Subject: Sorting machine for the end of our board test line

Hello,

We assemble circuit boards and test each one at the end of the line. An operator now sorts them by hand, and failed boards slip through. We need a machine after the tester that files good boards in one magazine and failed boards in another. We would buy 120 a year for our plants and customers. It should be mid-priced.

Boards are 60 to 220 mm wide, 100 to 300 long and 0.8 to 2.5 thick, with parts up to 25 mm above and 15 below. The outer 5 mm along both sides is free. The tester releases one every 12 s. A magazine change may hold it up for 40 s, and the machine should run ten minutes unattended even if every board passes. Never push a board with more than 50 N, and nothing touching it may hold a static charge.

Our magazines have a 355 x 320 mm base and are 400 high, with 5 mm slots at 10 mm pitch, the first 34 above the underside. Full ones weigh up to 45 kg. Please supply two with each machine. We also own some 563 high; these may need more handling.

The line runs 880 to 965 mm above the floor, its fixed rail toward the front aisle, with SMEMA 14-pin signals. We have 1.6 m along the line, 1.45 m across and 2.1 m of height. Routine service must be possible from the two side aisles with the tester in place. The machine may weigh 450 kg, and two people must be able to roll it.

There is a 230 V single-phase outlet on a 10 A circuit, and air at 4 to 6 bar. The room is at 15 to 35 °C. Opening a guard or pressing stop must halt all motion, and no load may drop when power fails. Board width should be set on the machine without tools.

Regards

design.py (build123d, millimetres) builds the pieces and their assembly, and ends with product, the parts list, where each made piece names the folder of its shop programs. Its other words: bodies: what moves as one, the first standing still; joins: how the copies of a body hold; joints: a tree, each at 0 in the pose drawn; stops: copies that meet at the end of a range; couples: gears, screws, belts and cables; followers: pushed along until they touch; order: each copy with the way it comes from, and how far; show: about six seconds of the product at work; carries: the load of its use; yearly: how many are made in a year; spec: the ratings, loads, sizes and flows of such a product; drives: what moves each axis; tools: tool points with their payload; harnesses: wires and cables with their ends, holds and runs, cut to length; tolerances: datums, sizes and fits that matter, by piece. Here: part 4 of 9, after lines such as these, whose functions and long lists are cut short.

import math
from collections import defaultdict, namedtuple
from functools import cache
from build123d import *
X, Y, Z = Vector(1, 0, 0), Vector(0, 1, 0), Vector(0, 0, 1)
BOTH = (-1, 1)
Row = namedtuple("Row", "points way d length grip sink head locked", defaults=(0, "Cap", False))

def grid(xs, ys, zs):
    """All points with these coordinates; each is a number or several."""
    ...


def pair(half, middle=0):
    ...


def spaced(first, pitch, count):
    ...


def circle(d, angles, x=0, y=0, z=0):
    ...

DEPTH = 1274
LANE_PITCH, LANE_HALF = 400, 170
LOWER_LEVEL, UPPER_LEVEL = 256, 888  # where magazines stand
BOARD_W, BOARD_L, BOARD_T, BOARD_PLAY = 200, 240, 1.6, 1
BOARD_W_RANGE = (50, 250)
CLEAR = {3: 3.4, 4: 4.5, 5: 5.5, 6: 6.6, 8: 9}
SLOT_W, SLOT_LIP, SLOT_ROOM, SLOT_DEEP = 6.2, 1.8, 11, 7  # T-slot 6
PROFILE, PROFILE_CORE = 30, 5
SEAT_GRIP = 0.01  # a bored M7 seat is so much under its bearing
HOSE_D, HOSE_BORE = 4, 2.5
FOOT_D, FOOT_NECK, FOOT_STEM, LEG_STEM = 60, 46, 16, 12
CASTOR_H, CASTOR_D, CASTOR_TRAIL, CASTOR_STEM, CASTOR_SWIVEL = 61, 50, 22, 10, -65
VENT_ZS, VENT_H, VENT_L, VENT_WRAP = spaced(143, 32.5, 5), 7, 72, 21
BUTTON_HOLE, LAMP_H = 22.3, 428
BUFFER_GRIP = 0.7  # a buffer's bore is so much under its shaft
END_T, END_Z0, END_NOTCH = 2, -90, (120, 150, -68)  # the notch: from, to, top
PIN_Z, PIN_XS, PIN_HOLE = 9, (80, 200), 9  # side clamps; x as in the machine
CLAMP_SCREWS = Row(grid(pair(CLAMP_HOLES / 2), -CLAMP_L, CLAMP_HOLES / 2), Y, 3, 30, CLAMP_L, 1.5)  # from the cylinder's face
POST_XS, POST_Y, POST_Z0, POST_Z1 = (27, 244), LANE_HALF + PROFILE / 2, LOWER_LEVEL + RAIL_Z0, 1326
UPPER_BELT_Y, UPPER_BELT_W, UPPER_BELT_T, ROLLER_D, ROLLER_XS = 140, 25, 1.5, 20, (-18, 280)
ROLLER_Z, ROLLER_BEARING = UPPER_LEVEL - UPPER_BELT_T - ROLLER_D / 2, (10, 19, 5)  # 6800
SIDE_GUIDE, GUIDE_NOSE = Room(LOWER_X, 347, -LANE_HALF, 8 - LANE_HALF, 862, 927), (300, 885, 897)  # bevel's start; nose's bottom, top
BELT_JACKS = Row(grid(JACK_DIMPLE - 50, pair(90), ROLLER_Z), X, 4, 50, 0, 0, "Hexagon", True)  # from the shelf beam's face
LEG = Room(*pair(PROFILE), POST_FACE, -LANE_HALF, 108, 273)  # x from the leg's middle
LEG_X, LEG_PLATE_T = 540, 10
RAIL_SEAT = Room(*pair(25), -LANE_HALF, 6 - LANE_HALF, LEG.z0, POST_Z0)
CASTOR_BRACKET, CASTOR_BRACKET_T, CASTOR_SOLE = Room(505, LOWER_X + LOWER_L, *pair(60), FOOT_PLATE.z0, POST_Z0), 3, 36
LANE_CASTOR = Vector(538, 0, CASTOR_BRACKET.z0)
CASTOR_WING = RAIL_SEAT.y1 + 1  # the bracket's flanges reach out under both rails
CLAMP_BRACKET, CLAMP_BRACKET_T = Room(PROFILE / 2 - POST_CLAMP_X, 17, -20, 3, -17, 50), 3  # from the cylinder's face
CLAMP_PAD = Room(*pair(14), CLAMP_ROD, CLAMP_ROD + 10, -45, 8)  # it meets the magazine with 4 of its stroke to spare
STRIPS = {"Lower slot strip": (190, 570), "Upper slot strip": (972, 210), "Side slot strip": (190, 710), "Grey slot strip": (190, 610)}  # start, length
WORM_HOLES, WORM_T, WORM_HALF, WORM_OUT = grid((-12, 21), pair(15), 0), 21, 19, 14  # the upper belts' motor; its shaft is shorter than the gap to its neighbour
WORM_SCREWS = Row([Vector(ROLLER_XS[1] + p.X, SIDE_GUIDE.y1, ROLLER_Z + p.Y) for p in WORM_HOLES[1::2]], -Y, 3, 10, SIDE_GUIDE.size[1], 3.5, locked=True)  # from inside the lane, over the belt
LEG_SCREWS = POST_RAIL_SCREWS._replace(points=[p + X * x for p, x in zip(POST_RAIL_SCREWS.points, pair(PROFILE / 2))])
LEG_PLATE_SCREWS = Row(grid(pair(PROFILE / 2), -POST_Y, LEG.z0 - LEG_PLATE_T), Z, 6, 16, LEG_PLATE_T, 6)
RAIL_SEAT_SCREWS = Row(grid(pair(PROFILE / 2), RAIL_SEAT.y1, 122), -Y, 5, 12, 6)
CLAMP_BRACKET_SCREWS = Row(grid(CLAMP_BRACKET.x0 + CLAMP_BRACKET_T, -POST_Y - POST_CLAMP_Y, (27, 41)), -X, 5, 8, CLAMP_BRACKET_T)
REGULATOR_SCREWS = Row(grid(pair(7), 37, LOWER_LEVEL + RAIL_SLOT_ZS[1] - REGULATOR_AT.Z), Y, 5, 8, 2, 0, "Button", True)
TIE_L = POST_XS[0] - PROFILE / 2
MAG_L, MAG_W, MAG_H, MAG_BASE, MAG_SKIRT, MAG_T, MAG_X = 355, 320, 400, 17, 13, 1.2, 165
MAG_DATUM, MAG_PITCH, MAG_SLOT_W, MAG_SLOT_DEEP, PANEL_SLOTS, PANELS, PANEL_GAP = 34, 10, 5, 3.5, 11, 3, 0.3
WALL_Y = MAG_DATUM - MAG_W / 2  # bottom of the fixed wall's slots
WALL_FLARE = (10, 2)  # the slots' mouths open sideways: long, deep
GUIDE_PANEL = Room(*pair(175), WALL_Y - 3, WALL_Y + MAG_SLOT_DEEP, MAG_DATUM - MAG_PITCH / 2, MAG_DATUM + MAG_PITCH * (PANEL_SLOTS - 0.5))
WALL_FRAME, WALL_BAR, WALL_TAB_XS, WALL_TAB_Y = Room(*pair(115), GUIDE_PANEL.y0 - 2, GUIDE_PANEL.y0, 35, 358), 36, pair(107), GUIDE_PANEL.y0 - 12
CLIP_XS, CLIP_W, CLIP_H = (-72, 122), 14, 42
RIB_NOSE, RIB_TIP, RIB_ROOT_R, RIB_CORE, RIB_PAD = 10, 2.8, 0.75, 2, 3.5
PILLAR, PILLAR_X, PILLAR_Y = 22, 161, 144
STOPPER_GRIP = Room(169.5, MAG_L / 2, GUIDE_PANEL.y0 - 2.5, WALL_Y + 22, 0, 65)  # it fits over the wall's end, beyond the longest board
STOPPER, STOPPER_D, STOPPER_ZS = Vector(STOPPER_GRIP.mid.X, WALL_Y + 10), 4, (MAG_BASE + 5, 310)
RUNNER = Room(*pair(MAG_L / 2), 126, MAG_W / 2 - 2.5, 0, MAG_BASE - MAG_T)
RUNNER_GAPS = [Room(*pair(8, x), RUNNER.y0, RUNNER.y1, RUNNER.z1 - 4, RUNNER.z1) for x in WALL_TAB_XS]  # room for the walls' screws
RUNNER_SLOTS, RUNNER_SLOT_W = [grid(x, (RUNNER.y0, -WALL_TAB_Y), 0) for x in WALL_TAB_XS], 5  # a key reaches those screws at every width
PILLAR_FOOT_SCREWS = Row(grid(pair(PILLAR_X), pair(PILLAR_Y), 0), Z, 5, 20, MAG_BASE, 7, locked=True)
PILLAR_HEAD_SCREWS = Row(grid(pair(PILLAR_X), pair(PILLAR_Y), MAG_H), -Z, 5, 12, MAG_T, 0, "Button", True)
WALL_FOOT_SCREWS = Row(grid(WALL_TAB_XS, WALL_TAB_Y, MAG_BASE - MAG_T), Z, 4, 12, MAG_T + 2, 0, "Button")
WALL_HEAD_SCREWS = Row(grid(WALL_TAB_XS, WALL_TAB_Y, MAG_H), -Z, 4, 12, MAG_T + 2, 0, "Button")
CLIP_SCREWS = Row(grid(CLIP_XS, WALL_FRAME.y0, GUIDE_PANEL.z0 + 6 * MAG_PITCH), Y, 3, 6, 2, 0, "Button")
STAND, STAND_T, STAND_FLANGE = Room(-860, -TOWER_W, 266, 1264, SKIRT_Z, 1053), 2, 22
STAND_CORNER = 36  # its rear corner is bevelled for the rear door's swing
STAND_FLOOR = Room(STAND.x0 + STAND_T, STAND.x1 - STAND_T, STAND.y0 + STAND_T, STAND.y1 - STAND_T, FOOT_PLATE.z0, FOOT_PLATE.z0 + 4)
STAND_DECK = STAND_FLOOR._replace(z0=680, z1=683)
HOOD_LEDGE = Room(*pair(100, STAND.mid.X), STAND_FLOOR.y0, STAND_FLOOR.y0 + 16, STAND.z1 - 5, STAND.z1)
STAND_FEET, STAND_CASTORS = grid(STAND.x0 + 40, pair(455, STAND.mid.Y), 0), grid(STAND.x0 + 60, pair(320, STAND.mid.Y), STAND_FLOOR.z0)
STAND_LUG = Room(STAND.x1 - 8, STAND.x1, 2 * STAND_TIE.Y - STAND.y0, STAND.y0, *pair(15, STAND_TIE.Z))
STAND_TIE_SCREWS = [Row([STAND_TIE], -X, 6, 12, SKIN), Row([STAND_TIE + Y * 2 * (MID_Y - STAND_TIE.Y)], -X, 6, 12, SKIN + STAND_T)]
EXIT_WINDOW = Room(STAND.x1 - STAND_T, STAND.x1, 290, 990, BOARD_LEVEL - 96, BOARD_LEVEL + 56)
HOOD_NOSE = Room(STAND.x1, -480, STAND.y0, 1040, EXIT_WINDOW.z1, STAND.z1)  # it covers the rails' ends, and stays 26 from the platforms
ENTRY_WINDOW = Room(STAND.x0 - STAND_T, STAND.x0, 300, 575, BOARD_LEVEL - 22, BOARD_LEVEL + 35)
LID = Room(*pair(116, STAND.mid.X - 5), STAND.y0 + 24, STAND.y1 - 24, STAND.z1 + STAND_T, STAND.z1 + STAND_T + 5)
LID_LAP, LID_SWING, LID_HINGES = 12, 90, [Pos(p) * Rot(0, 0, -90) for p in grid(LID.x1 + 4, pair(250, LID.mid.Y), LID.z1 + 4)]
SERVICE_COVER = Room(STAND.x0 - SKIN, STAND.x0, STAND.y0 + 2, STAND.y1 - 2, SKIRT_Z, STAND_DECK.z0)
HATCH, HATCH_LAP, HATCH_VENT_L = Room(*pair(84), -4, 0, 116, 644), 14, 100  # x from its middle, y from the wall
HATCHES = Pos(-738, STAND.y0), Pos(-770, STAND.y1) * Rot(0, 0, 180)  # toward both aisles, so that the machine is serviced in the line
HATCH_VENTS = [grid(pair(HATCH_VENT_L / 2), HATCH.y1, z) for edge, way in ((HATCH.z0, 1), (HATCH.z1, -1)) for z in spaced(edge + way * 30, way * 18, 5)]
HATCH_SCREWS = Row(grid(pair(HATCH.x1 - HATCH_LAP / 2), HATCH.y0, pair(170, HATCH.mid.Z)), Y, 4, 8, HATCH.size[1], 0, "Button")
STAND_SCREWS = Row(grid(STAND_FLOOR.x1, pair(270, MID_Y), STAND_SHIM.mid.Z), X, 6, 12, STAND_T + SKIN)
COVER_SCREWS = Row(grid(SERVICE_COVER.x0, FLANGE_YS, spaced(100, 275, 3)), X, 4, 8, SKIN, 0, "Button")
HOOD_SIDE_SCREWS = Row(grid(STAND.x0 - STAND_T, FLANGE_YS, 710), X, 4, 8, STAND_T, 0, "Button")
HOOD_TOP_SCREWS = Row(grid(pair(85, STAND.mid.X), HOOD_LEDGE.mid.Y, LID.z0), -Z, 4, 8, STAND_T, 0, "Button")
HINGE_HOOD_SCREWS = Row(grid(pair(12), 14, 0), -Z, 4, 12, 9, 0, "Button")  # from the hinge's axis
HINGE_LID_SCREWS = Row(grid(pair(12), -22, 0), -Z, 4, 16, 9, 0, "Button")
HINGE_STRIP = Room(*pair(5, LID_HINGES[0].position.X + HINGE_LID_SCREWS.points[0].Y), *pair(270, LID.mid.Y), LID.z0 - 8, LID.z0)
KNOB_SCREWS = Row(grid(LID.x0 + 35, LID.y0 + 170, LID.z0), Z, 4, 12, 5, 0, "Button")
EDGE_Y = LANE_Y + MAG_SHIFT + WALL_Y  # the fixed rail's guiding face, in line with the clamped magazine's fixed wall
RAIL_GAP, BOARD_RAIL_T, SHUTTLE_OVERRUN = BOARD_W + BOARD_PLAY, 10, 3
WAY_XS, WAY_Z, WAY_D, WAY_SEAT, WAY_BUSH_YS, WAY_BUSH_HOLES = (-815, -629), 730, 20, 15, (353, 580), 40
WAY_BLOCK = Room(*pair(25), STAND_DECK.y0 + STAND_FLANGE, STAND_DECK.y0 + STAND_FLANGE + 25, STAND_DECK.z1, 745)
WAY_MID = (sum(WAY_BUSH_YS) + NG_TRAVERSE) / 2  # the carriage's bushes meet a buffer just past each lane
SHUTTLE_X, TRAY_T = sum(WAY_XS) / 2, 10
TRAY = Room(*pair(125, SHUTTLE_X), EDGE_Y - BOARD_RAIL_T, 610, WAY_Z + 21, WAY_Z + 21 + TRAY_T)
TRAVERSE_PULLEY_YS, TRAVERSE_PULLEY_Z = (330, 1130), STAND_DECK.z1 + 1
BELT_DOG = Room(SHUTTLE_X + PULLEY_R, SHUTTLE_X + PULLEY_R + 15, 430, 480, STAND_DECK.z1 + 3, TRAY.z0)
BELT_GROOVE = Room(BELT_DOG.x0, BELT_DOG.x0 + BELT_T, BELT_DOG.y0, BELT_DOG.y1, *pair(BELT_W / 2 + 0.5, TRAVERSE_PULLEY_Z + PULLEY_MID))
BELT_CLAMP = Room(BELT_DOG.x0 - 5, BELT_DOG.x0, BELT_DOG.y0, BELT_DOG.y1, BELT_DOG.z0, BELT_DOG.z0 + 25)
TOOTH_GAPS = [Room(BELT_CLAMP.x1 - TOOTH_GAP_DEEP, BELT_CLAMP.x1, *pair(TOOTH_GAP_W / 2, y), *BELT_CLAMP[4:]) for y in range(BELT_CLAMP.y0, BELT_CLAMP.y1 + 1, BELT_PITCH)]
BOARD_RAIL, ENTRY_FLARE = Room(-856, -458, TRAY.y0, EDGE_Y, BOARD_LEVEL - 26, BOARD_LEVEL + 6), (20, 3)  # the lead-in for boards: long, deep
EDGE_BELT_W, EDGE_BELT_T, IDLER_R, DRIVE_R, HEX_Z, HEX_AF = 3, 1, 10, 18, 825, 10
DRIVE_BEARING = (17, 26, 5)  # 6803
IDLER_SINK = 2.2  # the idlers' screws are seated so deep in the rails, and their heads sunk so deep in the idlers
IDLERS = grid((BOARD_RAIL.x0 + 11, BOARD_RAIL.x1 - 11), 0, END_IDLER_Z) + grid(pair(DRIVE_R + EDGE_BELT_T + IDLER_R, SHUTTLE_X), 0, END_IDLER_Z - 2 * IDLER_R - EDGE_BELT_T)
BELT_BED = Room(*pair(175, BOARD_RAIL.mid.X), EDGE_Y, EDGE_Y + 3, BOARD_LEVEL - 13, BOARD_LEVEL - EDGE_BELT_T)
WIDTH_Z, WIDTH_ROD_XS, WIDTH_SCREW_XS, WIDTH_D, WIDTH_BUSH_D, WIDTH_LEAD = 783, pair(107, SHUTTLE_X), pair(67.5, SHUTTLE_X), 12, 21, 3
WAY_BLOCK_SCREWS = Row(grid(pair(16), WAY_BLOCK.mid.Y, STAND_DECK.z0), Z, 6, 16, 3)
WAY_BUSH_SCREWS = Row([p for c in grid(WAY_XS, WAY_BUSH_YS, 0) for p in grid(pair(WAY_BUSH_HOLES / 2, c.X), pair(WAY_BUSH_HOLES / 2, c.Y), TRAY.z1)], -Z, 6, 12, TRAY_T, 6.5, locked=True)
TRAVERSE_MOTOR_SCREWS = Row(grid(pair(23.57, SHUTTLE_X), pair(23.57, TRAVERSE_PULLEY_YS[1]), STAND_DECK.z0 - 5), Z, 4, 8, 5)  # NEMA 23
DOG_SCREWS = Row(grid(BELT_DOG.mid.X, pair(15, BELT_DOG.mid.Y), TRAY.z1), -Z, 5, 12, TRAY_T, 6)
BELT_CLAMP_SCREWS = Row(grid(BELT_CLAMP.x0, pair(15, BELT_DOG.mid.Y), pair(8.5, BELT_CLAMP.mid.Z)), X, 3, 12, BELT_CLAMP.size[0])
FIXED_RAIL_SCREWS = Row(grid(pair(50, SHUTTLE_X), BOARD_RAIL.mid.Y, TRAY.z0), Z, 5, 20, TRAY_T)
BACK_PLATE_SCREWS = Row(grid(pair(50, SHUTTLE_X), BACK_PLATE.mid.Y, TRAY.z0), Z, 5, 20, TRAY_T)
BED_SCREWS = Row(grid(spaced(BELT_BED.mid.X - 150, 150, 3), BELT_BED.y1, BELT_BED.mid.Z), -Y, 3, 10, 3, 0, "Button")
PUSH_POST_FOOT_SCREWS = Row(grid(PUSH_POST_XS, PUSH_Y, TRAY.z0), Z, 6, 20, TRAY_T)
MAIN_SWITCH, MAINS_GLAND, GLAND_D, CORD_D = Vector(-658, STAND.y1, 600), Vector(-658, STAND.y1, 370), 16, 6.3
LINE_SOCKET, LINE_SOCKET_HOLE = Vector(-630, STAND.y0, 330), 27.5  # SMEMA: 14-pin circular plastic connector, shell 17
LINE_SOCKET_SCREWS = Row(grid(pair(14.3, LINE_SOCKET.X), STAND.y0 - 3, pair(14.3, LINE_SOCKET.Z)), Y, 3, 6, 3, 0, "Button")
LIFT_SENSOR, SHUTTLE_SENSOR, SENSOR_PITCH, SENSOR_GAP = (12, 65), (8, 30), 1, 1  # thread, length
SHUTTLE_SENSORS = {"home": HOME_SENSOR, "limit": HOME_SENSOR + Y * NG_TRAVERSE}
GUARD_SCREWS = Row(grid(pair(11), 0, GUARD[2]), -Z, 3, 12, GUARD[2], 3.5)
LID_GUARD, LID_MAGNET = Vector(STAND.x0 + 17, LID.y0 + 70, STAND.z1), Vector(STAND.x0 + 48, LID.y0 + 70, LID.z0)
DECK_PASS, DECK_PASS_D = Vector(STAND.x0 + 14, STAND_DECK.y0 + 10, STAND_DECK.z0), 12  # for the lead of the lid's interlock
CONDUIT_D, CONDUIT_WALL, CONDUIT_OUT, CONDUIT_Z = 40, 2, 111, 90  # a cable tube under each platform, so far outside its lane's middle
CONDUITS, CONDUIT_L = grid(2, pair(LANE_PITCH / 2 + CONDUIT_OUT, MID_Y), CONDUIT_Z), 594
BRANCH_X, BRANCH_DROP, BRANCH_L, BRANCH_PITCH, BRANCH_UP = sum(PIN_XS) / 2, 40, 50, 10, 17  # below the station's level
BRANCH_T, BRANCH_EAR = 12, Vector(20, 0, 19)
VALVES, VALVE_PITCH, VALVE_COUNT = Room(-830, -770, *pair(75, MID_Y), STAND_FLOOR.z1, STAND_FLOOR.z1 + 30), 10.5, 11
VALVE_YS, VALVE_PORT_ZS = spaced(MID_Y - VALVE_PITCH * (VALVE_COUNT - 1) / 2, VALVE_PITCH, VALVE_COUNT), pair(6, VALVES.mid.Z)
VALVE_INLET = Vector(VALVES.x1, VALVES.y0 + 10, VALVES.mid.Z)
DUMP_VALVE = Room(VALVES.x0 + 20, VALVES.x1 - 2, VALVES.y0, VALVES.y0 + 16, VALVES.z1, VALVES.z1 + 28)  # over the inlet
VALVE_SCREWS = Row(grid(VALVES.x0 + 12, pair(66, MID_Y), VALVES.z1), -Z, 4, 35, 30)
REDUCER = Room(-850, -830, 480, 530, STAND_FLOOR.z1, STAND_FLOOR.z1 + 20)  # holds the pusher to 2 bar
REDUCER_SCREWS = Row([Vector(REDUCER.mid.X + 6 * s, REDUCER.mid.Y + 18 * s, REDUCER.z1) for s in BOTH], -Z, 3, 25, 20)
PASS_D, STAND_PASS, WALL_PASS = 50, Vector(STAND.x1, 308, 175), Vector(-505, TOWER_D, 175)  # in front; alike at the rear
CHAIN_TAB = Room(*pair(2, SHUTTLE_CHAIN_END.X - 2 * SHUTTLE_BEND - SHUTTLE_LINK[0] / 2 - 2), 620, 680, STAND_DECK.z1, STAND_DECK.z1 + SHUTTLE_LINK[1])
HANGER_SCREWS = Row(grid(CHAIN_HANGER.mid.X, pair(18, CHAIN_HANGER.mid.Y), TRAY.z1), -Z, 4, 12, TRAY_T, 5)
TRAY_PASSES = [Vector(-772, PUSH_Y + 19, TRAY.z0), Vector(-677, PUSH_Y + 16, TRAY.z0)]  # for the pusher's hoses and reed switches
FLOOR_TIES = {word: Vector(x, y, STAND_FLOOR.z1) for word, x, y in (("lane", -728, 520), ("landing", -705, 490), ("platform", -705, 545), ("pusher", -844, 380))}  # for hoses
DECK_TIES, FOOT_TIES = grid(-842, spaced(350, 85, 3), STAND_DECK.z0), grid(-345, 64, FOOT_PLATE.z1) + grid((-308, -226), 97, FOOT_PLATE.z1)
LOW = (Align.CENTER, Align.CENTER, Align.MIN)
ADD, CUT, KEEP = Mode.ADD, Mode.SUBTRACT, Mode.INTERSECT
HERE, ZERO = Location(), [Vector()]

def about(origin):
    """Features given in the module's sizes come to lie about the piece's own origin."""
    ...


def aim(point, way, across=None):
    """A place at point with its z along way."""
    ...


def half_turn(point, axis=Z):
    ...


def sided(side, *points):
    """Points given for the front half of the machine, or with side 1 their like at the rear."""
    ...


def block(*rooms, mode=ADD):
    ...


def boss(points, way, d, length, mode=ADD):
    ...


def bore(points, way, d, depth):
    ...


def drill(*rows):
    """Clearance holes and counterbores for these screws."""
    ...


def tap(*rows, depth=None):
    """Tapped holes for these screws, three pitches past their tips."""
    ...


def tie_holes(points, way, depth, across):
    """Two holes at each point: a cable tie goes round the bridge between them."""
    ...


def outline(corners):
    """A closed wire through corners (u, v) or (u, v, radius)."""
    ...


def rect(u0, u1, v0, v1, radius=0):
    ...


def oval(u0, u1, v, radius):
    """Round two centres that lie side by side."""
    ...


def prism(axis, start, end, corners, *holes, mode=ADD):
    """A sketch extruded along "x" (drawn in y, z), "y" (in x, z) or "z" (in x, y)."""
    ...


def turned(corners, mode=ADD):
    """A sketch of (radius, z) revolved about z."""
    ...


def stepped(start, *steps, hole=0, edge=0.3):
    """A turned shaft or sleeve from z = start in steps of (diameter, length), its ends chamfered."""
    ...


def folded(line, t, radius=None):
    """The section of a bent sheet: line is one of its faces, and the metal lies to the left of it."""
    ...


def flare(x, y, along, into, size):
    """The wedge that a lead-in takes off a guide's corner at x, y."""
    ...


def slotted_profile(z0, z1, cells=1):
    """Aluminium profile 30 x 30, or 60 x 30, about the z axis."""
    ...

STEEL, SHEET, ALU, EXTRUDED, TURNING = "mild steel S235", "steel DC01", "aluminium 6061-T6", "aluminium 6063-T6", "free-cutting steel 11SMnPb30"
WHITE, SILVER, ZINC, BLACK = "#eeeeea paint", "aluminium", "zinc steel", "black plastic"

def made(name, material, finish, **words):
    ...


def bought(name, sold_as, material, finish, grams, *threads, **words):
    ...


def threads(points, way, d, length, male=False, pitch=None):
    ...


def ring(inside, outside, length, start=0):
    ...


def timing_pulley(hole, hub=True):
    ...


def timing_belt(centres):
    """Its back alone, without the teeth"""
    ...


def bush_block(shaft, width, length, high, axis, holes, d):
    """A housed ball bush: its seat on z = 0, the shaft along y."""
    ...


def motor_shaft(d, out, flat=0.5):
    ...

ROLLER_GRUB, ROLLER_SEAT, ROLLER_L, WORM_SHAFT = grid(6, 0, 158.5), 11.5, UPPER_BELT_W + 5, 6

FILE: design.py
@made("Belt roller", ALU, SILVER)
def make_belt_roller():
    with BuildPart() as part:
        stepped(-ROLLER_L / 2, (ROLLER_D + 2, 2), (ROLLER_D, ROLLER_L - 4), (ROLLER_D + 2, 2), hole=ROLLER_SEAT)
    return part.part


ROLLER_SHOULDER = UPPER_BELT_Y - ROLLER_L / 2 - 0.1


@made("Idler shaft", "stainless steel 303", "stainless steel")
def make_idler_shaft():
    """It stands still; two screws push it away from the shelf beam to stretch the belts."""
    end = (ROLLER_BEARING[0] - 0.03, LANE_HALF - 0.5 - ROLLER_SHOULDER)
    with BuildPart() as part:
        stepped(0.5 - LANE_HALF, end, (12, 2 * ROLLER_SHOULDER), end)
        bore([Vector(6, 0, p.Y) for p in BELT_JACKS.points], -X, BELT_JACKS.d, 12)
    return part.part


@bought("Idler roller", "flanged flat belt idler 20 x 30 on sealed ball bearings, bore 10, with spacer", "aluminium", SILVER, 23)
def make_idler_roller():
    spacer = (13, -SIDE_GUIDE.y1 - UPPER_BELT_Y - ROLLER_L / 2 - 0.1)
    with BuildPart() as part:
        stepped(-ROLLER_L / 2, (ROLLER_D + 2, 2), (ROLLER_D, ROLLER_L - 4), (ROLLER_D + 2, 2), spacer, hole=ROLLER_BEARING[0])
    return part.part


@bought("Upper belt", "antistatic flat belt 25 x 1.5 with a low-friction fabric back, 661 long, closed by a plastic spiral lace and pin", "rubber PU", "black rubber", 30)
def make_upper_belt():
    """As stretched 0.4%, to about 50 N."""
    with BuildPart() as part:
        prism("y", *pair(UPPER_BELT_W / 2), oval(*ROLLER_XS, 0, ROLLER_D / 2 + UPPER_BELT_T), oval(*ROLLER_XS, 0, ROLLER_D / 2))
    return part.part


WORM_MOTOR = "flat right-angle DC gear motor 24 V 6 W, 40 rpm, 0.63 N m, 22 thick, tapped face, with M8 lead"


@bought("Upper belt motor", WORM_MOTOR, "zinc alloy", "dark grey paint", 190, threads(WORM_HOLES, -Z, WORM_SCREWS.d, 8))
def make_upper_belt_motor():
    with BuildPart() as part:
        prism("z", -WORM_T, 0, rect(-17, 29, *pair(WORM_HALF), 3))
        boss(grid(29, 0, -11), X, 22, 38)
        bore(WORM_HOLES, -Z, WORM_SCREWS.d, 8)
        bore(ZERO, -Z, 6.1, 12)
    return part.part


@bought("Upper belt motor shaft", WORM_MOTOR, "steel", "steel", 8)
def make_upper_belt_motor_shaft():
    return motor_shaft(WORM_SHAFT - 0.02, WORM_OUT)


@made("Front clamp bracket", STEEL, ZINC)
def make_front_clamp_bracket():
    b = CLAMP_BRACKET
    with BuildPart() as part:
        prism("z", b.z0, b.z1, folded([(b.x1, b.y1), (b.x0, b.y1), (b.x0, b.y0)], CLAMP_BRACKET_T, 2.5))
        block(b._replace(y0=b.y1 - 6, z0=-b.z0), mode=CUT)
        block(b._replace(x1=b.x0 + CLAMP_BRACKET_T, y1=0, z0=CLAMP_BRACKET_T - b.z0))  # the tab widens above the bend's relief
        bore(ZERO, Y, PIN_HOLE, CLAMP_BRACKET_T)
        tap(CLAMP_SCREWS)
        drill(CLAMP_BRACKET_SCREWS)
    return part.part


@made("Rear clamp bracket", STEEL, ZINC)
def make_rear_clamp_bracket():
    return mirror(make_front_clamp_bracket(), Plane.XZ)


PAD_SCREWS = Row(grid(0, CLAMP_PAD.y1, 0), -Y, 4, 12, CLAMP_PAD.size[1], 4.3, "Button", True)


@made("Clamp pad", ALU, SILVER)
def make_clamp_pad():
    p = CLAMP_PAD
    with BuildPart() as part:
        prism("y", p.y0, p.y1, rect(p.x0, p.x1, p.z0, p.z1, 3))
        drill(PAD_SCREWS)
    return part.part


def slot_strip(name):
    """It faces +x and covers the hoses in a post's slot."""
    neck = SLOT_W / 2
    half = [(1, 8), (0, 8), (0, neck), (-SLOT_LIP, neck), (-SLOT_LIP, neck + 0.4), (-SLOT_LIP - 0.8, neck - 0.3), (-SLOT_LIP - 0.8, neck - 0.8), (0, neck - 0.8)]
    with BuildPart() as part:
        prism("z", 0, STRIPS[name][1], half + [(x, -y) for x, y in half[::-1]])
    return part.part


@bought("Lower slot strip", "cover strip for slot 6, 570 long", "PVC", "#7fb0dc plastic", 16)
def make_lower_slot_strip():
    return slot_strip("Lower slot strip")


@bought("Upper slot strip", "cover strip for slot 6, 210 long", "PVC", "#7fb0dc plastic", 7)
def make_upper_slot_strip():
    return slot_strip("Upper slot strip")


@bought("Side slot strip", "cover strip for slot 6, 710 long", "PVC", "#7fb0dc plastic", 20)
def make_side_slot_strip():
    return slot_strip("Side slot strip")


@bought("Grey slot strip", "cover strip for slot 6, grey, 610 long", "PVC", "#a9abad plastic", 17)
def make_grey_slot_strip():
    return slot_strip("Grey slot strip")


@made("Cage spacer", TURNING, "blackened steel")
def make_cage_spacer():
    return ring(CLEAR[5], 18, TIE_L)


@made("Leg", EXTRUDED, SILVER)
def make_leg(origin=LEG.mid):
    with BuildPart() as part, about(origin):
        with Locations((0, -POST_Y)):
            slotted_profile(LEG.z0, LEG.z1, 2)
        drill(LEG_SCREWS)
        tap(LEG_PLATE_SCREWS)
    return part.part


@bought("Leg cap", "end cap for profile 30 x 60", "PA6", BLACK, 7)
def make_leg_cap():
    with BuildPart() as part:
        prism("z", 0, 4, rect(*pair(PROFILE), *pair(PROFILE / 2), 2))
        boss(grid(pair(PROFILE / 2), 0, 0), -Z, PROFILE_CORE + 0.04, 8)
    return part.part


def leg_plate(origin, legs):
    with BuildPart() as part, about(origin):
        prism("z", LEG.z0 - LEG_PLATE_T, LEG.z0, rect(LEG.x0, LEG.x1, LEG.y1 - legs * PROFILE, LEG.y1, 2))
        bore([Vector(origin)], -Z, LEG_STEM, LEG_PLATE_T)
        with Locations(*grid(0, spaced(0, -PROFILE, legs), 0)):
            drill(LEG_PLATE_SCREWS)
    return part.part


@made("Leg plate", STEEL, ZINC)
def make_leg_plate(origin=(0, -POST_Y, LEG.z0)):
    return leg_plate(origin, 1)


@made("Twin leg plate", STEEL, ZINC)
def make_twin_leg_plate(origin=(0, -POST_Y, LEG.z0)):
    return leg_plate(origin, 2)


@made("Rail seat", ALU, SILVER)
def make_rail_seat(origin=RAIL_SEAT.mid):
    with BuildPart() as part, about(origin):
        block(RAIL_SEAT)
        drill(RAIL_SEAT_SCREWS)
    return part.part


CASTOR_SHOULDER = CASTOR_BRACKET.z1 - CASTOR_BRACKET_T - 1
CASTOR_SIDE = [(CASTOR_WING, CASTOR_SHOULDER), (CASTOR_BRACKET.y0, CASTOR_SHOULDER), (-CASTOR_SOLE, CASTOR_BRACKET.z0)]


@made("Castor bracket", STEEL, WHITE)
def make_castor_bracket(origin=LANE_CASTOR):
    with BuildPart() as part, about(origin):
        prism("x", CASTOR_BRACKET.x0, CASTOR_BRACKET.x1 - CASTOR_BRACKET_T, folded(CASTOR_SIDE + [(-y, z) for y, z in CASTOR_SIDE[::-1]], CASTOR_BRACKET_T + 1))
        bore([LANE_CASTOR], Z, CASTOR_STEM, CASTOR_BRACKET_T + 1)
    return part.part


@made("Castor web", STEEL, WHITE)
def make_castor_web(origin=(CASTOR_BRACKET.x1, 0, CASTOR_BRACKET.z0)):
    hem = LOWER_LEVEL + END_Z0
    half = [(CASTOR_WING, CASTOR_BRACKET.z1, 1), (CASTOR_WING, hem, 1), (CASTOR_BRACKET.y0 + 1.5, hem, 1), (-CASTOR_SOLE, CASTOR_BRACKET.z0, 8)]
    with BuildPart() as part, about(origin):
        prism("x", CASTOR_BRACKET.x1 - CASTOR_BRACKET_T, CASTOR_BRACKET.x1, half + [(-y, z, r) for y, z, r in half[::-1]])
    return part.part


@made("Regulator bracket", SHEET, "brass")
def make_regulator_bracket():
    with BuildPart() as part:
        prism("x", -30, 30, folded([(-21, -2), (39, -2), (39, 28)], 2))
        bore(ZERO, -Z, 30.5, 2)
        drill(REGULATOR_SCREWS)
    return part.part


REGULATOR, PORT_Z, PORT_D, PORT_PITCH = "filter-regulator G1/4 with gauge, 0.5 to 8.5 bar, 750 L/min", -24, 13.16, 1.337
BOWL_THREAD, GAUGE_THREAD = (grid(0, 0, -48), Z, 30, 8), (9.73, 7)  # M30 x 1.5, G1/8
PORT_THREADS = [threads(grid(20 * s, 0, PORT_Z), X * -s, PORT_D, 9, False, PORT_PITCH) for s in BOTH]


@bought("Regulator body", REGULATOR, "aluminium", "black paint", 170, threads(ZERO, Z, 30, 12, True, 1.5), threads(*BOWL_THREAD, False, 1.5), *PORT_THREADS, threads(grid(0, -20, PORT_Z), Y, *GAUGE_THREAD, False, 0.907))
def make_regulator_body():
    with BuildPart() as part:
        prism("z", -48, -2, rect(-20, 20, -20, 20, 6))
        turned([(0, -2), (15, -2), (15, 12), (13.5, 12), (12.5, 50, 3), (0, 50)])
        bore(circle(28, range(0, 360, 30), z=20), Z, 3, 30)  # the knob's flutes
        bore(grid(-20, 0, PORT_Z), X, 6, 40)
        bore(grid((-20, 11), 0, PORT_Z), X, PORT_D, 9)
        bore(*BOWL_THREAD)
        bore(grid(0, -20, PORT_Z), Y, *GAUGE_THREAD)
        bore(grid(0, -20, PORT_Z), Y, 3, 20)
    return part.part


@bought("Regulator ring", REGULATOR, "PA6", "#e0452c plastic", 6, threads(ZERO, Z, 30, 11, False, 1.5))
def make_regulator_ring():
    return ring(30, 38, 11)


@bought("Filter bowl", REGULATOR, "PC", "#55565e plastic", 45, threads(*BOWL_THREAD, True, 1.5))
def make_filter_bowl():
    with BuildPart() as part:
        turned([(0, -123), (3, -123), (3, -113), (7, -112), (7, -106), (16, -104, 8), (17, -48), (0, -48)])
        boss(*BOWL_THREAD)
    return part.part


@bought("Gauge case", REGULATOR, "steel", "black paint", 45, threads(ZERO, -Z, *GAUGE_THREAD, True, 0.907))
def make_gauge_case():
    with BuildPart() as part:
        stepped(-7, GAUGE_THREAD, (14, 4), (42, 16))
        bore(grid(0, 0, 20), -Z, 37, 2)
    return part.part


@bought("Gauge dial", REGULATOR, "acrylic", "#d5dcea plastic", 3)
def make_gauge_dial():
    with BuildPart() as part:
        boss(grid(0, 0, 18), Z, 37, 1.5)
        with Locations((0, 0, 19.5)):
            with PolarLocations(15, 11, -45, 297):
                Box(4, 0.6, 0.6, mode=CUT)
            prism("z", 0, 0.4, [(-2, -1), (0, -2), (7, 11)])  # hand
    return part.part


@bought("Regulator elbow", "swivel elbow G1/4 for 6 mm hose, push-in", "PBT", "#2a2f9a plastic", 8, threads(ZERO, -Z, PORT_D, 7, True, PORT_PITCH))
def make_regulator_elbow():
    with BuildPart() as part:
        stepped(-7, (PORT_D, 7), (17, 7), (13, 15))
        boss(grid(0, 0, 15), X, 12.5, 22)
        bore(grid(0, 0, -7), Z, 4, 24)
        bore(grid(0, 0, 15), X, 3.9, 22)
    return part.part


BRANCH_UPS = grid(spaced(-BRANCH_PITCH, BRANCH_PITCH, 3), 0, 0)


@bought("Branch fitting", "five-way push-in union for 4 mm hose", "PBT", "#23277e plastic", 9)
def make_branch_fitting():
    with BuildPart() as part:
        with Locations(aim((0, 0, 0), X)):
            stepped(-BRANCH_L / 2, (9, 1.5), (6, 1), (10, BRANCH_L - 5), (6, 1), (9, 1.5))
        with Locations(*BRANCH_UPS):
            stepped(0, (9.4, BRANCH_UP - 2.5), (6, 1), (9, 1.5))
        block((*pair(2, BRANCH_EAR.X), *pair(1.5), 4, BRANCH_EAR.Z))
        boss([BRANCH_EAR - Y * BRANCH_T / 2], Y, 7, BRANCH_T)
        bore([BRANCH_EAR - Y * BRANCH_T / 2], Y, CLEAR[3], BRANCH_T)
        bore(grid(-BRANCH_L / 2, 0, 0), X, HOSE_BORE + 0.1, BRANCH_L)
        bore(BRANCH_UPS, Z, HOSE_BORE, BRANCH_UP)
    return part.part


VALVE_ISLAND = "valve island 24 V: nine 5/3 valves with vented centre, two 3/2 valves, soft-start dump valve with pressure switch, push-in ports 4 and 6"
VALVE_PORTS = [grid(VALVES.x1, y, VALVE_PORT_ZS if y in VALVE_YS[1:-1] else VALVE_PORT_ZS[0]) for y in VALVE_YS]  # the outer two work the gates


@bought("Valve manifold", VALVE_ISLAND, "aluminium", SILVER, 1100)
def make_valve_manifold(origin=VALVES.mid):
    with BuildPart() as part, about(origin):
        block(VALVES, DUMP_VALVE, *[(VALVES.x0 - 12, VALVES.x1 - 2, *pair(5, y), VALVES.z1, VALVES.z1 + 28) for y in VALVE_YS])
        bore(sum(VALVE_PORTS, []), -X, HOSE_BORE, 14)
        bore([VALVE_INLET], -X, 4, 16)
        drill(VALVE_SCREWS)
    return part.part


@bought("Pusher regulator", "miniature in-line pressure regulator with check valve, push-in 4, set to 2 bar", "PBT", "grey plastic", 35)
def make_pusher_regulator(origin=REDUCER.mid):
    with BuildPart() as part, about(origin):
        block(REDUCER)
        with Locations((REDUCER.mid.X, REDUCER.mid.Y)):
            stepped(REDUCER.z1, (15, 14), (6, 5), (13, 8))
        bore(grid(REDUCER.mid.X, REDUCER.y0, REDUCER.mid.Z), Y, HOSE_BORE, REDUCER.size[1])
        drill(REDUCER_SCREWS)
    return part.part

# ======================================================================== Magazine


@made("Magazine plate", "galvanised steel DX51D", "grey steel")
def make_magazine_plate():
    """Base and top alike: its upper face on z = 0, four skirts down, two slots to set the wall in."""
    x, y = MAG_L / 2, MAG_W / 2
    with BuildPart() as part:
        block((*pair(x - 2 * MAG_T), *pair(y - 2 * MAG_T), -MAG_T, 0))
        prism("y", *pair(RUNNER.y0 - 1), folded([(x, -MAG_SKIRT), (x, 0), (-x, 0), (-x, -MAG_SKIRT)], MAG_T))
        prism("x", *pair(x - 18), folded([(y, -MAG_SKIRT), (y, 0), (-y, 0), (-y, -MAG_SKIRT)], MAG_T))
        bore(grid(pair(PILLAR_X), pair(PILLAR_Y), 0), -Z, CLEAR[5], MAG_T)
        bore(grid(WALL_TAB_XS, WALL_TAB_Y, 0), -Z, CLEAR[4], MAG_T)
        y0, y1 = (2 * WALL_Y - WALL_TAB_Y + w + BOARD_PLAY for w in BOARD_W_RANGE)
        for tab in WALL_TAB_XS:
            prism("z", -MAG_T, 0, rect(*pair(2.25, tab), y0 - 2.25, y1 + 2.25, 2.25), mode=CUT)
    return part.part


@made("Magazine runner", "PP ESD", BLACK)
def make_magazine_runner(origin=RUNNER.mid):
    with BuildPart() as part, about(origin):
        block(RUNNER)
        drill(PILLAR_FOOT_SCREWS)
        block(*RUNNER_GAPS, mode=CUT)
        bore(grid(WALL_TAB_XS, -WALL_TAB_Y, 0), Z, 9, RUNNER.z1)
        block(*[(*pair(RUNNER_SLOT_W / 2, edge.X), edge.Y, hole.Y, RUNNER.z0, RUNNER.z1) for edge, hole in RUNNER_SLOTS], mode=CUT)
    return part.part


@made("Magazine pillar", EXTRUDED, SILVER)
def make_magazine_pillar(origin=(PILLAR_X, PILLAR_Y, MAG_BASE)):
    h = PILLAR / 2
    voids = [[(sx * u, sy * v) for u, v in ((5.5, 0.75), (h - 1.5, 0.75), (h - 1.5, h - 1.5), (0.75, h - 1.5), (0.75, 5.5))] for sx in BOTH for sy in BOTH]
    with BuildPart() as part, about(origin):
        with Locations((PILLAR_X, PILLAR_Y)):
            prism("z", MAG_BASE, MAG_H - MAG_T, rect(-h, h, -h, h, 1.5), *voids)
            bore(ZERO, Z, 4.2, MAG_H)
        tap(PILLAR_FOOT_SCREWS, PILLAR_HEAD_SCREWS)
    return part.part


@made("Wall frame", "aluminium 5052-H32", SILVER)
def make_wall_frame(origin=WALL_FRAME.mid):
    f, toe, top = WALL_FRAME, WALL_TAB_Y - 7, MAG_H - MAG_T
    with BuildPart() as part, about(origin):
        prism("y", f.y0, f.y1, rect(f.x0, f.x1, f.z0, f.z1, 1), rect(f.x0 + WALL_BAR, f.x1 - WALL_BAR, f.z0 + WALL_BAR, f.z1 - WALL_BAR, 1))
        for x in WALL_TAB_XS:
            prism("x", *pair(8, x), folded([(toe, MAG_BASE), (f.y1, MAG_BASE), (f.y1, top), (toe, top)], 2))
        drill(WALL_FOOT_SCREWS, WALL_HEAD_SCREWS)
        with Locations(*grid(0, 0, spaced(0, GUIDE_PANEL.size[2], PANELS))):
            block(*[(*pair(CLIP_W / 2, p.X), f.y0, f.y1, *pair(CLIP_H / 2, p.Z)) for p in CLIP_SCREWS.points])
            drill(CLIP_SCREWS)
    return part.part


@made("Guide panel", "PC ESD", "#0a0a0a plastic")
def make_guide_panel(origin=GUIDE_PANEL.mid):
    """Moulded: its ribs are pointed at both ends to lead the board in, and cored out from the back except at the screws."""
    p, w, (left, right) = GUIDE_PANEL, (MAG_PITCH - MAG_SLOT_W) / 2, CLIP_XS
    zs, mouth = spaced(p.z0, MAG_PITCH, PANEL_SLOTS + 1), p.x1 - WALL_FLARE[0]
    end, tip = mouth - RIB_NOSE, mouth - 2 * RIB_ROOT_R
    nose = [(end, -w), (tip, -RIB_TIP / 2), (tip, RIB_TIP / 2), (end, w)]
    broken = [(-end, left - RIB_PAD), (left + RIB_PAD, right - RIB_PAD), (right + RIB_PAD, end)]
    cores = [(rect(*xs, *pair(RIB_CORE / 2), RIB_CORE / 2), z) for z in zs[1:-1] for xs in (broken if z == CLIP_SCREWS.points[0].Z else [(-end, end)])]

    def drafted(corners, z, y, height, draft):
        return aim((0, y, z), Y) * extrude(Face(outline(corners)), height, taper=draft, mode=Mode.PRIVATE)

    with BuildPart() as part, about(origin):
        block(p._replace(y1=WALL_Y, z0=p.z0 - MAG_PITCH, z1=p.z1 + MAG_PITCH))
        add([drafted(nose + [(-u, -v) for u, v in nose], z, WALL_Y, MAG_SLOT_DEEP, 5) for z in zs])
        floor = part.faces().filter_by(Axis.Y).sort_by(Axis.Y)[1]
        fillet([edge for root in floor.inner_wires() for edge in root.edges()], RIB_ROOT_R)
        add(drafted(rect(p.x0, p.x1, *pair((p.size[2] - PANEL_GAP) / 2)), p.mid.Z, p.y0, p.size[1] + 1, 1), mode=KEEP)
        add([drafted(*core, p.y0, MAG_SLOT_DEEP, 2) for core in cores], mode=CUT)
        fillet(part.faces().filter_by(Axis.Y).group_by(Axis.Y)[-2].edges(), RIB_ROOT_R)
        for x, along in ((p.x0, 1), (p.x1, -1)):
            prism("z", p.z0, p.z1, flare(x, WALL_Y, along, -1, WALL_FLARE), mode=CUT)
        tap(CLIP_SCREWS)
    return part.part


@made("Wall nut", ALU, SILVER)
def make_wall_nut():
    with BuildPart() as part:
        Box(25, 15, 15, align=LOW)
        bore(ZERO, Z, WALL_FOOT_SCREWS.d, 15)
    return part.part


@made("Wall lock", "acetal (POM)", "#d2bf3c plastic")
def make_wall_lock():
    """The grip that the movable wall is slid by, and the nut of its clamp screw."""
    with BuildPart() as part:
        prism("y", -7.5, 7.5, [(-15, 0), (15, 0), (15, 30), (9, 60, 4), (-9, 60, 4), (-15, 30)])
        bore(ZERO, Z, WALL_FOOT_SCREWS.d, 12)
    return part.part


@bought("Circuit board", "circuit board 240 x 200 x 1.6, the work", "FR4", "green plastic", 145, prop=True)
def make_circuit_board():
    with BuildPart() as part:
        Box(BOARD_L, BOARD_W, BOARD_T, align=LOW)
    return part.part


@made("Stopper grip", "PA12 ESD", BLACK)
def make_stopper_grip(origin=STOPPER_GRIP.mid):
    g = STOPPER_GRIP
    with BuildPart() as part, about(origin):
        prism("x", g.x0, g.x1, [(g.y0, g.z0), (g.y1, g.z0, 8), (g.y1, g.z1, 8), (g.y0, g.z1)])
        block(GUIDE_PANEL._replace(y1=GUIDE_PANEL.y1 + 0.3, z0=g.z0), mode=CUT)
        bore([STOPPER], Z, STOPPER_D + 0.2, g.size[2])
    return part.part


@made("Stopper bar", ALU, SILVER)
def make_stopper_bar():
    with BuildPart() as part:
        boss(ZERO, Z, STOPPER_D, STOPPER_ZS[1] - STOPPER_ZS[0] + STOPPER_GRIP.z1)
    return part.part


# ======================================================================== Shuttle stand

STAND_TURN = half_turn(STAND.mid)


def lid_guard_at(point):
    """Hanging at this point; x points to the stand's front."""
    return aim(point, -Z, -Y)


@made("Stand body", SHEET, WHITE)
def make_stand_body(origin=STAND.mid):
    s, w = STAND, EXIT_WINDOW
    with BuildPart() as part, about(origin):
        prism("z", s.z0, s.z1, folded([(s.x0, s.y0 + STAND_FLANGE), (s.x0, s.y0), (s.x1, s.y0), (s.x1, s.y1 - STAND_CORNER), (s.x1 - STAND_CORNER, s.y1), (s.x0, s.y1), (s.x0, s.y1 - STAND_FLANGE)], STAND_T))
        prism("x", w.x0, w.x1, rect(*w[2:], 5), mode=CUT)
        block(s._replace(x1=s.x0 + 2 * STAND_T, z0=s.z1 - 3), mode=CUT)  # clears the hood's bend
        bore(CONDUITS, -X, CONDUIT_D + 2, CONDUIT_L)
        drill(STAND_SCREWS, STAND_TIE_SCREWS[1])
        tap(COVER_SCREWS, HOOD_SIDE_SCREWS, LINE_SOCKET_SCREWS)
        with Locations(*HATCHES):
            prism("y", 0, STAND_T, rect(*pair(HATCH.x1 - HATCH_LAP), HATCH.z0 + HATCH_LAP, HATCH.z1 - HATCH_LAP, 8), mode=CUT)
            tap(HATCH_SCREWS)
        bore([MAIN_SWITCH], -Y, BUTTON_HOLE, STAND_T)
        bore([MAINS_GLAND], -Y, GLAND_D + 0.3, STAND_T)
        bore([LINE_SOCKET], Y, LINE_SOCKET_HOLE, STAND_T)
        bore(grid(s.x1, (STAND_PASS.Y, DEPTH - STAND_PASS.Y), STAND_PASS.Z), -X, PASS_D, STAND_T)
    return part.part


@made("Stand lug", STEEL, WHITE)
def make_stand_lug(origin=STAND_LUG.mid):
    with BuildPart() as part, about(origin):
        block(STAND_LUG)
        tap(STAND_TIE_SCREWS[0])
    return part.part


def stand_plan():
    f, bevel = STAND_FLOOR, STAND_CORNER - 1
    return [(x, y, 3) for x, y in ((f.x0, f.y0), (f.x1, f.y0), (f.x1, f.y1 - bevel), (f.x1 - bevel, f.y1), (f.x0, f.y1))]


@made("Stand floor", STEEL, WHITE)
def make_stand_floor(origin=STAND_FLOOR.mid):
    with BuildPart() as part, about(origin):
        prism("z", *STAND_FLOOR[4:], stand_plan())
        bore(STAND_FEET, Z, FOOT_STEM + 1, STAND_FLOOR.z1)
        bore(STAND_CASTORS, Z, CASTOR_STEM, STAND_FLOOR.size[2])
        tap(VALVE_SCREWS, REDUCER_SCREWS)
        tie_holes([*FLOOR_TIES.values(), *sided(1, *[p for word, p in FLOOR_TIES.items() if word != "pusher"])], -Z, STAND_FLOOR.size[2], X)
    return part.part


@made("Stand deck", STEEL, WHITE)
def make_stand_deck(origin=STAND_DECK.mid):
    idler, motor = TRAVERSE_PULLEY_YS
    with BuildPart() as part, about(origin):
        prism("z", *STAND_DECK[4:], stand_plan(), rect(*pair(4.25, SHUTTLE_X), *pair(10, idler), 4.25))
        bore(grid(SHUTTLE_X, motor, STAND_DECK.z0), Z, 38.3, 3)
        tap(TRAVERSE_MOTOR_SCREWS)
        bore(SHUTTLE_SENSORS.values(), -Z, *SHUTTLE_SENSOR)
        bore([DECK_PASS], Z, DECK_PASS_D, STAND_DECK.size[2])
        tie_holes(DECK_TIES, Z, STAND_DECK.size[2], X)
        prism("z", *STAND_DECK[4:], rect(CHAIN_TAB.x1, CHAIN_TAB.x1 + 24, CHAIN_TAB.y0 - 50, CHAIN_TAB.y0, 10), mode=CUT)  # for the shuttle's cables
        with Locations(*grid(WAY_XS, (0, 2 * (WAY_MID - WAY_BLOCK.mid.Y)), 0)):
            drill(WAY_BLOCK_SCREWS)
    return part.part


@made("Hood ledge", STEEL, WHITE)
def make_hood_ledge(origin=HOOD_LEDGE.mid):
    with BuildPart() as part, about(origin):
        block(HOOD_LEDGE)
        tap(HOOD_TOP_SCREWS)
    return part.part


@made("Hood", SHEET, WHITE)
def make_hood(origin=(STAND.mid.X, STAND.mid.Y, STAND.z1)):
    s, w, nose = STAND, ENTRY_WINDOW, HOOD_NOSE
    with BuildPart() as part, about(origin):
        prism("y", s.y0, s.y1, folded([(s.x0, STAND_DECK.z1), (s.x0, s.z1), (nose.x1, s.z1), (nose.x1, nose.z0)], STAND_T))
        block((nose.x0, 0, nose.y1, s.y1, nose.z0, LID.z0), mode=CUT)  # clears the rear tower
        prism("z", s.z1, LID.z0, flare(s.x1, s.y1, -1, -1, (STAND_CORNER, STAND_CORNER)), mode=CUT)
        prism("x", w.x0, w.x1, rect(*w[2:], 5), mode=CUT)
        prism("z", s.z1, LID.z0, rect(LID.x0 + LID_LAP, LID.x1 - LID_LAP, LID.y0 + LID_LAP, LID.y1 - LID_LAP, 8), mode=CUT)
        drill(HOOD_SIDE_SCREWS)
        with Locations(HERE, STAND_TURN):
            drill(HOOD_TOP_SCREWS)
        with Locations(*LID_HINGES):
            tap(HINGE_HOOD_SCREWS)
        with Locations(lid_guard_at(LID_GUARD)):
            tap(GUARD_SCREWS)
    return part.part


@made("Service cover", SHEET, WHITE)
def make_service_cover(origin=SERVICE_COVER.mid):
    c = SERVICE_COVER
    vents = [oval(*pair(50, y), z, VENT_H / 2) for y in pair(300, c.mid.Y) for z in VENT_ZS + [z + 330 for z in VENT_ZS]]
    with BuildPart() as part, about(origin):
        prism("x", c.x0, c.x1, rect(*c[2:], 3), *vents)
        drill(COVER_SCREWS)
    return part.part


@made("Service hatch", "PC V0", "clear")
def make_service_hatch(origin=HATCH.mid):
    """The drives' lamps show through it. Air comes in at its lower slots and leaves by the upper ones."""
    vents = [oval(left.X, right.X, left.Z, VENT_H / 2) for left, right in HATCH_VENTS]
    with BuildPart() as part, about(origin):
        prism("y", HATCH.y0, HATCH.y1, rect(HATCH.x0, HATCH.x1, HATCH.z0, HATCH.z1, 6), *vents)
        bore(HATCH_SCREWS.points, Y, 5, HATCH.size[1])  # with play to grow in
    return part.part


@made("Lid", "PC ESD", "clear")
def make_lid(origin=LID.mid):
    with BuildPart() as part, about(origin):
        prism("z", LID.z0, LID.z1, rect(*LID[:4], 6))
        drill(KNOB_SCREWS)
        with Locations(*LID_HINGES):
            drill(HINGE_LID_SCREWS)
        with Locations(lid_guard_at(LID_MAGNET)):
            tap(GUARD_SCREWS, depth=LID.size[2])
    return part.part


@made("Hinge strip", ALU, SILVER)
def make_hinge_strip(origin=HINGE_STRIP.mid):
    """The nut of the hinges' screws; it stiffens the lid."""
    with BuildPart() as part, about(origin):
        block(HINGE_STRIP)
        with Locations(*LID_HINGES):
            tap(HINGE_LID_SCREWS)
    return part.part


LID_HINGE = "torque hinge 40 x 52, 1 N m, stop at 90 degrees"


@bought("Lid hinge base", LID_HINGE, "zinc", "black paint", 35)
def make_lid_hinge_base():
    stop = circle(20, [180 - LID_SWING])[0]
    with BuildPart() as part:
        prism("x", -20, 20, [(0, -9), (22, -9), (22, 0), (8, 0), (stop.X, stop.Y), (0, 0)])
        boss(grid(-20, 0, 0), X, 8, 40)
        bore(grid(-8.1, 0, 0), X, 8.4, 16.2)
        boss(grid(-20, 0, 0), X, 4, 40)
        drill(HINGE_HOOD_SCREWS)
    return part.part


@bought("Lid hinge leaf", LID_HINGE, "zinc", "black paint", 25)
def make_lid_hinge_leaf():
    with BuildPart() as part:
        block((-20, 20, -30, -4.5, -4, 0), (-8, 8, -5, -1, -3.5, 0))
        boss(grid(-8, 0, 0), X, 8, 16)
        bore(grid(-8, 0, 0), X, 4, 16)
        drill(HINGE_LID_SCREWS)
    return part.part


@bought("Lid knob", "knob 25 with M4 insert", "bakelite", BLACK, 9, threads(ZERO, Z, 4, 9))
def make_lid_knob():
    with BuildPart() as part:
        turned([(0, 0), (7, 0), (6, 10), (12.5, 13, 1), (12.5, 20, 3), (0, 20)])
        bore(ZERO, Z, 4, 9)
    return part.part


# ======================================================================== Shuttle

WAY_Y0 = WAY_BLOCK.y1 - WAY_SEAT


@made("Way block", ALU, SILVER)
def make_way_block(origin=WAY_BLOCK.mid):
    with BuildPart() as part, about(origin):
        block(WAY_BLOCK)
        bore(grid(0, WAY_BLOCK.y1, WAY_Z), -Y, WAY_D, WAY_SEAT + 1)
        bore(grid(0, WAY_BLOCK.y1 - WAY_SEAT / 2, WAY_BLOCK.z1), -Z, 4, 10)
        tap(WAY_BLOCK_SCREWS)
    return part.part


@made("Traverse shaft", "hardened shaft steel", "chrome")
def make_traverse_shaft():
    with BuildPart() as part:
        stepped(0, (WAY_D - 0.02, 2 * (WAY_MID - WAY_Y0)))
    return part.part


@bought("Traverse bush", "housed linear ball bush 20, block 54 x 50 x 41, 882 N", "aluminium", SILVER, 255, threads(grid(pair(WAY_BUSH_HOLES / 2), pair(WAY_BUSH_HOLES / 2), 0), Z, 6, 12))
def make_traverse_bush():
    return bush_block(WAY_D, 54, 50, 41, TRAY.z0 - WAY_Z, WAY_BUSH_HOLES, 6)


@bought("Traverse buffer", "polyurethane buffer ring 20 x 30 x 10", "rubber PU", "#c8a030 rubber", 5)
def make_traverse_buffer():
    return ring(WAY_D - BUFFER_GRIP, 30, 10)


TRAVERSE_MOTOR, BELT_MOTOR = "two-phase stepper motor, 57 flange, 76 long, 3 A, 1.9 N m", "two-phase stepper motor, 42 flange, 40 long, 1.7 A, 0.42 N m"


@bought("Traverse motor", TRAVERSE_MOTOR, "laminated steel", "black paint", 1040)
def make_traverse_motor():
    with BuildPart() as part:
        prism("z", -76, 0, rect(*pair(28.2), *pair(28.2), 4))
        bore(grid(pair(26), pair(26), -5), -Z, 16, 71)
        bore(grid(pair(23.57), pair(23.57), 0), -Z, 5.1, 5)
        boss(ZERO, Z, 38.1, 1.6)
        bore(grid(0, 0, -12), Z, 8.1, 14)
    return part.part


@bought("Traverse motor shaft", TRAVERSE_MOTOR, "stainless steel 303", "ground steel", 10)
def make_traverse_motor_shaft():
    return motor_shaft(8, 21)


TRAVERSE_IDLER = "idler pulley HTD 5M, 20 teeth, on ball bearings, stud M8"


@bought("Traverse idler", TRAVERSE_IDLER, "aluminium", SILVER, 30)
def make_traverse_idler():
    return timing_pulley(10.05, hub=False)


@bought("Traverse idler stud", TRAVERSE_IDLER, "steel C45", ZINC, 28, threads(grid(0, 0, -1), -Z, 8, 13, True))
def make_traverse_idler_stud():
    with BuildPart() as part:
        stepped(-14, (8, 13), (18, 8.9), (10, 13.2), (14, 2))
    return part.part


@bought("Traverse belt", "timing belt HTD 5M, 9 wide, endless, 1700 long", "rubber CR", "black rubber", 60)
def make_traverse_belt():
    return timing_belt(TRAVERSE_PULLEY_YS[1] - TRAVERSE_PULLEY_YS[0])


@made("Shuttle tray", ALU, SILVER)
def make_shuttle_tray(origin=TRAY.mid):
    with BuildPart() as part, about(origin):
        block(TRAY)
        drill(WAY_BUSH_SCREWS, DOG_SCREWS, FIXED_RAIL_SCREWS, BACK_PLATE_SCREWS, PUSH_POST_FOOT_SCREWS, HANGER_SCREWS)
        for p, d in zip(TRAY_PASSES, (24, 14)):
            bore([p], Z, d, TRAY_T)
    return part.part


@made("Belt dog", ALU, SILVER)
def make_belt_dog(origin=BELT_DOG.mid):
    with BuildPart() as part, about(origin):
        block(BELT_DOG)
        block(BELT_GROOVE, mode=CUT)
        tap(DOG_SCREWS, BELT_CLAMP_SCREWS)
    return part.part


@made("Belt clamp", ALU, SILVER)
def make_belt_clamp(origin=BELT_CLAMP.mid):
    with BuildPart() as part, about(origin):
        block(BELT_CLAMP)
        block(*TOOTH_GAPS, mode=CUT)
        drill(BELT_CLAMP_SCREWS)
    return part.part


FIXED_FLARE, MOVING_FLARE = (flare(BOARD_RAIL.x0, y, 1, into, ENTRY_FLARE) for y, into in ((EDGE_Y, -1), (EDGE_Y + RAIL_GAP, 1)))


def board_rail(y, bottom, lead_in):
    """What both rails have, from y toward the rear: the plate, the boards' lead-in, the drive bearing's seat, and the holes of idlers and belt bed."""
    r = BOARD_RAIL
    prism("y", y, y + 10, [(TRAY.x0, bottom), (TRAY.x1, bottom), (TRAY.x1, r.z0, 8), (r.x1, r.z0, 3), (r.x1, r.z1, 3), (r.x0, r.z1, 3), (r.x0, r.z0, 3), (TRAY.x0, r.z0, 5)])
    prism("z", BELT_BED.z1, r.z1, lead_in, mode=CUT)
    bore(grid(SHUTTLE_X, y, HEX_Z), Y, DRIVE_BEARING[1] - SEAT_GRIP, 10)
    bore([p + Y * y for p in IDLERS], Y, 4, 10)
    bore([Vector(p.X, y, p.Z) for p in BED_SCREWS.points], Y, BED_SCREWS.d, 10)


@made("Fixed board rail", ALU, SILVER)
def make_fixed_board_rail(origin=(SHUTTLE_X, EDGE_Y, HEX_Z)):
    with BuildPart() as part, about(origin):
        board_rail(BOARD_RAIL.y0, TRAY.z1, FIXED_FLARE)
        bore(grid(WIDTH_SCREW_XS, EDGE_Y, WIDTH_Z), -Y, 12, 10)
        bore(grid(WIDTH_ROD_XS, EDGE_Y, WIDTH_Z), -Y, WIDTH_D, 6)
        tap(FIXED_RAIL_SCREWS)
        bore([p + Y * EDGE_Y for p in IDLERS], -Y, 6.1, IDLER_SINK)
    return part.part
